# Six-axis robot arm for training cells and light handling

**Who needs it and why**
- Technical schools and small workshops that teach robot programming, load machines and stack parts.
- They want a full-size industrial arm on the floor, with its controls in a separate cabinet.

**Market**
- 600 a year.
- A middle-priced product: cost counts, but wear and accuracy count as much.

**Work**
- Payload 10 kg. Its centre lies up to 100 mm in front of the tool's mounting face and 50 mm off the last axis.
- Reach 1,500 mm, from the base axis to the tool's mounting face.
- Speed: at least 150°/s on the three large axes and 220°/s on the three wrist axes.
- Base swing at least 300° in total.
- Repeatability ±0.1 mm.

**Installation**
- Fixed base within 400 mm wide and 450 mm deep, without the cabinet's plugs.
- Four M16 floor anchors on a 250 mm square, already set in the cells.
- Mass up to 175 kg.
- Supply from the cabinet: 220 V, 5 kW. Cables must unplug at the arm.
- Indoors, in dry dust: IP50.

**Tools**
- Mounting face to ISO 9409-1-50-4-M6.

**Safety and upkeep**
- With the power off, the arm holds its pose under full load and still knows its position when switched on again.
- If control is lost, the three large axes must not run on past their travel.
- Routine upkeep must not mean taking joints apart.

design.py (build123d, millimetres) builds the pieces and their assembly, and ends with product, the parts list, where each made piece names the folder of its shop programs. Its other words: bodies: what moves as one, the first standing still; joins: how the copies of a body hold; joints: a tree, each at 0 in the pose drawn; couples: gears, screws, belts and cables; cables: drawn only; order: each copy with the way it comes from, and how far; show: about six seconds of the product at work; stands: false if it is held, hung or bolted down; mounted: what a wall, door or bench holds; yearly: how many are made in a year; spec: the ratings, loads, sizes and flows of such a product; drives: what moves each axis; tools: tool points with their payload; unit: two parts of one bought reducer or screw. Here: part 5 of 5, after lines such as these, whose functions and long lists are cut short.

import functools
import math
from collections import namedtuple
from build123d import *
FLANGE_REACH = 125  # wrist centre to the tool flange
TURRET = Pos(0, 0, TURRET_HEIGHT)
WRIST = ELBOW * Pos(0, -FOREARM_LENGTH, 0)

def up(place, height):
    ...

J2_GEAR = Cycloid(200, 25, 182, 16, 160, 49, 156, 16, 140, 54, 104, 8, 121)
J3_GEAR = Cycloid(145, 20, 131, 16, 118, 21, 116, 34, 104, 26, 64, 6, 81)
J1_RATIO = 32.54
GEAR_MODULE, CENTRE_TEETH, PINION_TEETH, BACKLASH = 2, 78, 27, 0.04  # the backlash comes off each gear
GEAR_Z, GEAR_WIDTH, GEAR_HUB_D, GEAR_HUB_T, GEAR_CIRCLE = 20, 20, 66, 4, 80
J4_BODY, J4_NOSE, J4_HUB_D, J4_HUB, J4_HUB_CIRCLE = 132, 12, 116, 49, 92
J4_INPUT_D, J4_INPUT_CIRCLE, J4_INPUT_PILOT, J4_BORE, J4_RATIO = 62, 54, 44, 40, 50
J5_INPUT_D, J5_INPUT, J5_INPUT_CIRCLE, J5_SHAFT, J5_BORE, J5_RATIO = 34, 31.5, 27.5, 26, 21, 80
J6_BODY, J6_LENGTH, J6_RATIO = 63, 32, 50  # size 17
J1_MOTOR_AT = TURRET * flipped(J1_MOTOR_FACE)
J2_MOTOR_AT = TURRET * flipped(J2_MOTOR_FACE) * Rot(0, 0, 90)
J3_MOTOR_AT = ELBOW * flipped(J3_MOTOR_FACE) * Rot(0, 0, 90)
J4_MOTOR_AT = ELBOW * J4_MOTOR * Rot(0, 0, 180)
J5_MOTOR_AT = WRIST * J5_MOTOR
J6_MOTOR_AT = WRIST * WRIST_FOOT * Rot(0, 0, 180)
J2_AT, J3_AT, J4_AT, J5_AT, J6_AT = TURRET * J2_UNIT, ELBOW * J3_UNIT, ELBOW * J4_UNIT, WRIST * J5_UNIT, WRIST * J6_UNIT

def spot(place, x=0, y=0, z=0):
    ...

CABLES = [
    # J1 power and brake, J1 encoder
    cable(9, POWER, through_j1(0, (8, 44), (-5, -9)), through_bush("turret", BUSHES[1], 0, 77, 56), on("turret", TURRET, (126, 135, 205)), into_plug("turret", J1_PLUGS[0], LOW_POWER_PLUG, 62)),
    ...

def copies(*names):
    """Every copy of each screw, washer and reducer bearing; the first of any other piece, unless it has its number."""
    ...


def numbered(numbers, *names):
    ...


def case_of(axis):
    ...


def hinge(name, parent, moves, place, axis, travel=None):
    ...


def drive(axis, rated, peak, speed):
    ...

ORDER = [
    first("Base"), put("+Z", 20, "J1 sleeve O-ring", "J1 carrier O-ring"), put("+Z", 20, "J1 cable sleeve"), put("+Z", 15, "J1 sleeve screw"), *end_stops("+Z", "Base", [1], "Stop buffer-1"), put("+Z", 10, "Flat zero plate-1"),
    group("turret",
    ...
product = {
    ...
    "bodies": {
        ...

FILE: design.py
        "J5 input": copies("J5 reducer input", "J5 pulley", "J5 pulley screw"),
        "J5 rotor": copies("J5 motor rotor", "Pulley key-2", "Motor pulley-2", "Pulley set screw-3", "Pulley set screw-4"),
        "wrist": copies("Wrist body", "J5 reducer output", "J5 output screw", "J5 bearing outer ring", "J5 bearing balls", "Flat zero plate-2", "Adapter plate", "Adapter dowel-1", "Adapter dowel-2", "Adapter screw",
                        *case_of("J6"), "J6 motor screw", "J6 O-ring-1", "J6 O-ring-2", "J6 reducer housing", "J6 case screw", "Flange zero plate", "Diamond dowel-1"),
        "J6 rotor": copies("J6 motor rotor", "J6 key", "J6 reducer wave generator", "J6 generator screw"),
        "flange": copies("Tool flange", "J6 reducer output", "Tool flange screw", "Tool dowel", "Diamond dowel-2"),
    },
    "joins": [  # bought seals, dowels and the J1 inner ring are drawn at their nominal size, without the oversize that grips
        *[[*copies(a, b), "press"] for a, b in (
            ("J1 lip seal", "Turret"), ("Input lip seal-1", "Turret"), ("Input lip seal-2", "Elbow housing"), ("J1 gear bearing inner ring", "J1 reducer input"),
            ("J1 gear bearing outer ring", "Turret"), ("J5 bearing outer ring", "Wrist body"),  # these two rings are pushed by hand into H7 seats, and float
            ("Stop ring-1", "Short stop sleeve-1"), ("Stop ring-2", "Short stop sleeve-2"), ("Stop buffer-1", "Base stop sleeve"), ("Stop buffer-2", "Long stop sleeve-1"), ("Stop buffer-3", "Long stop sleeve-2"),
            *[(f"Carrier dowel-{k}", f"J{k} reducer carrier") for k in (1, 2, 3)], ("Output dowel-1", "J4 reducer housing"), ("Diamond dowel-1", "Wrist body"), ("Diamond dowel-2", "Tool flange"),
            *[(plug, "Elbow housing") for plug in numbered([1, 2, 3, 4], "Hole plug")],
            ("J5 bearing inner ring", "Stub axle"), ("Adapter dowel-1", "Adapter plate"), ("Adapter dowel-2", "Adapter plate"), ("Tool dowel", "Tool flange"),
            ("Cable bush-1", "Turret"), ("Cable bush-2", "Turret"), ("Cable bush-3", "Elbow housing"), ("Battery grommet", "Connector plate"))],
        *[[*copies(a, b), "glue"] for a, b in (
            ("Flat zero plate-1", "Base"), ("Zero pointer-1", "J1 reducer case"), ("Hub zero plate", "Lower arm"), ("Zero pointer-2", "J2 reducer case"), ("Head zero plate-1", "Lower arm"), ("Head zero plate-2", "J3 reducer case"),
            ("Drum zero plate-1", "Elbow housing"), ("Drum zero plate-2", "J4 reducer housing"), ("Fork zero plate", "Forearm"), ("Flat zero plate-2", "Wrist body"), ("Flange zero plate", "J6 reducer housing"))],
        *[[*copies(a, b), "clamp"] for a, b in (("Lead clip-2", "Power coupler"), ("Lead clip-3", "Encoder coupler"))],
    ],
    "joints": [
        hinge("J1", "base", "turret", TURRET, "+Z", [-165, 165]),
        hinge("J2", "turret", "arm", up(J2_AT, J2_GEAR.flange), "-X", [-95, 70]),
        hinge("J3", "arm", "elbow", J3_AT, "-X", [-85, 75]),
        hinge("J4", "elbow", "forearm", up(J4_AT, J4_HUB), "-Y", [-180, 180]),
        hinge("J5", "forearm", "wrist", WRIST, "-X", [-25, 205]),  # 115 to each side of the forearm's line
        hinge("J6", "wrist", "flange", up(J6_AT, J6_LENGTH), "-Z", [-360, 360]),
        hinge("centre gear", "turret", "centre gear", up(TURRET, GEAR_Z), "+Z"),
        hinge("J1 rotor", "turret", "J1 rotor", J1_MOTOR_AT, "+Z"),
        hinge("J2 rotor", "turret", "J2 rotor", J2_MOTOR_AT, "-X"),
        hinge("J3 rotor", "elbow", "J3 rotor", J3_MOTOR_AT, "-X"),
        hinge("J4 input", "elbow", "J4 input", up(J4_AT, J4_HUB), "-Y"),
        hinge("J4 rotor", "elbow", "J4 rotor", J4_MOTOR_AT, "-Y"),
        hinge("J5 input", "forearm", "J5 input", J5_AT, "-X"),
        hinge("J5 rotor", "forearm", "J5 rotor", J5_MOTOR_AT, "-X"),
        hinge("J6 rotor", "wrist", "J6 rotor", J6_MOTOR_AT, "-Z"),
    ],
    "couples": [
        {"follows": "centre gear", "drive": "J1", "ratio": -J1_RATIO, "between": copies("J1 reducer input", "J1 reducer carrier"), "unit": True},
        {"follows": "J1 rotor", "drive": "centre gear", "ratio": -CENTRE_TEETH / PINION_TEETH, "between": copies("Pinion", "Centre gear")},
        {"follows": "J2 rotor", "drive": "J2", "ratio": J2_GEAR.ratio, "between": copies("J2 reducer input gear", "J2 reducer carrier"), "unit": True},
        {"follows": "J3 rotor", "drive": "J3", "ratio": -J3_GEAR.ratio, "between": copies("J3 reducer input gear", "J3 reducer carrier"), "unit": True},
        {"follows": "J4 input", "drive": "J4", "ratio": J4_RATIO + 1, "between": copies("J4 reducer input", "J4 reducer housing"), "unit": True},  # the hub is held, and the housing turns
        {"follows": "J4 rotor", "drive": "J4 input", "between": copies("Motor pulley-1", "J4 pulley"), "belt": "J4 belt-1"},
        {"follows": "J5 input", "drive": "J5", "ratio": -J5_RATIO, "between": copies("J5 reducer input", "J5 reducer output"), "unit": True},
        {"follows": "J5 rotor", "drive": "J5 input", "between": copies("Motor pulley-2", "J5 pulley"), "belt": "J5 belt-1"},
        {"follows": "J6 rotor", "drive": "J6", "ratio": -J6_RATIO, "between": copies("J6 reducer wave generator", "J6 reducer output"), "unit": True},
    ],
    # motor torque x ratio x efficiency (0.8 cycloidal, 0.7 strain wave), no higher than the reducer's rating
    # at full speed the motors run at about their rated 3000 rpm; those of J2 and J5 at 3500 and 3600, which they may for the length of a move
    "drives": [drive("J1", 480, 1200, 190), drive("J2", 600, 1500, 173), drive("J3", 245, 610, 223), drive("J4", 65, 195, 250), drive("J5", 34, 74, 270), drive("J6", 11, 33, 336)],
    "tools": [{"on": "Tool flange-1", "at": spot(WRIST, z=-FLANGE_REACH), "payload_kg": 10}],
    "cables": CABLES,
    "order": ORDER,
    "show": [
        {"move": {"J1": 55, "J2": -48, "J3": 12, "J5": 36, "J6": 90}, "seconds": 1.2},
        {"move": {"J1": 55, "J2": -60, "J3": 14, "J5": 46, "J6": 90}, "seconds": 0.5},
        {"move": {"J1": -10, "J2": 15, "J3": 15, "J4": 90, "J5": 140, "J6": -90}, "seconds": 1.4},
        {"move": {"J1": -115, "J2": -35, "J3": 5, "J4": -90, "J5": 20, "J6": -280}, "seconds": 1.7},
        {"move": {"J1": 0, "J2": 0, "J3": 0, "J4": 0, "J5": 0, "J6": 0}, "seconds": 1.4},
    ],
    "stands": False,  # four M16 anchors hold it to the floor
    "mounted": ["Base-1"],
    "spec": {"grams": 150000, "volts": 220, "watts": 5000, "ip": 50},
}
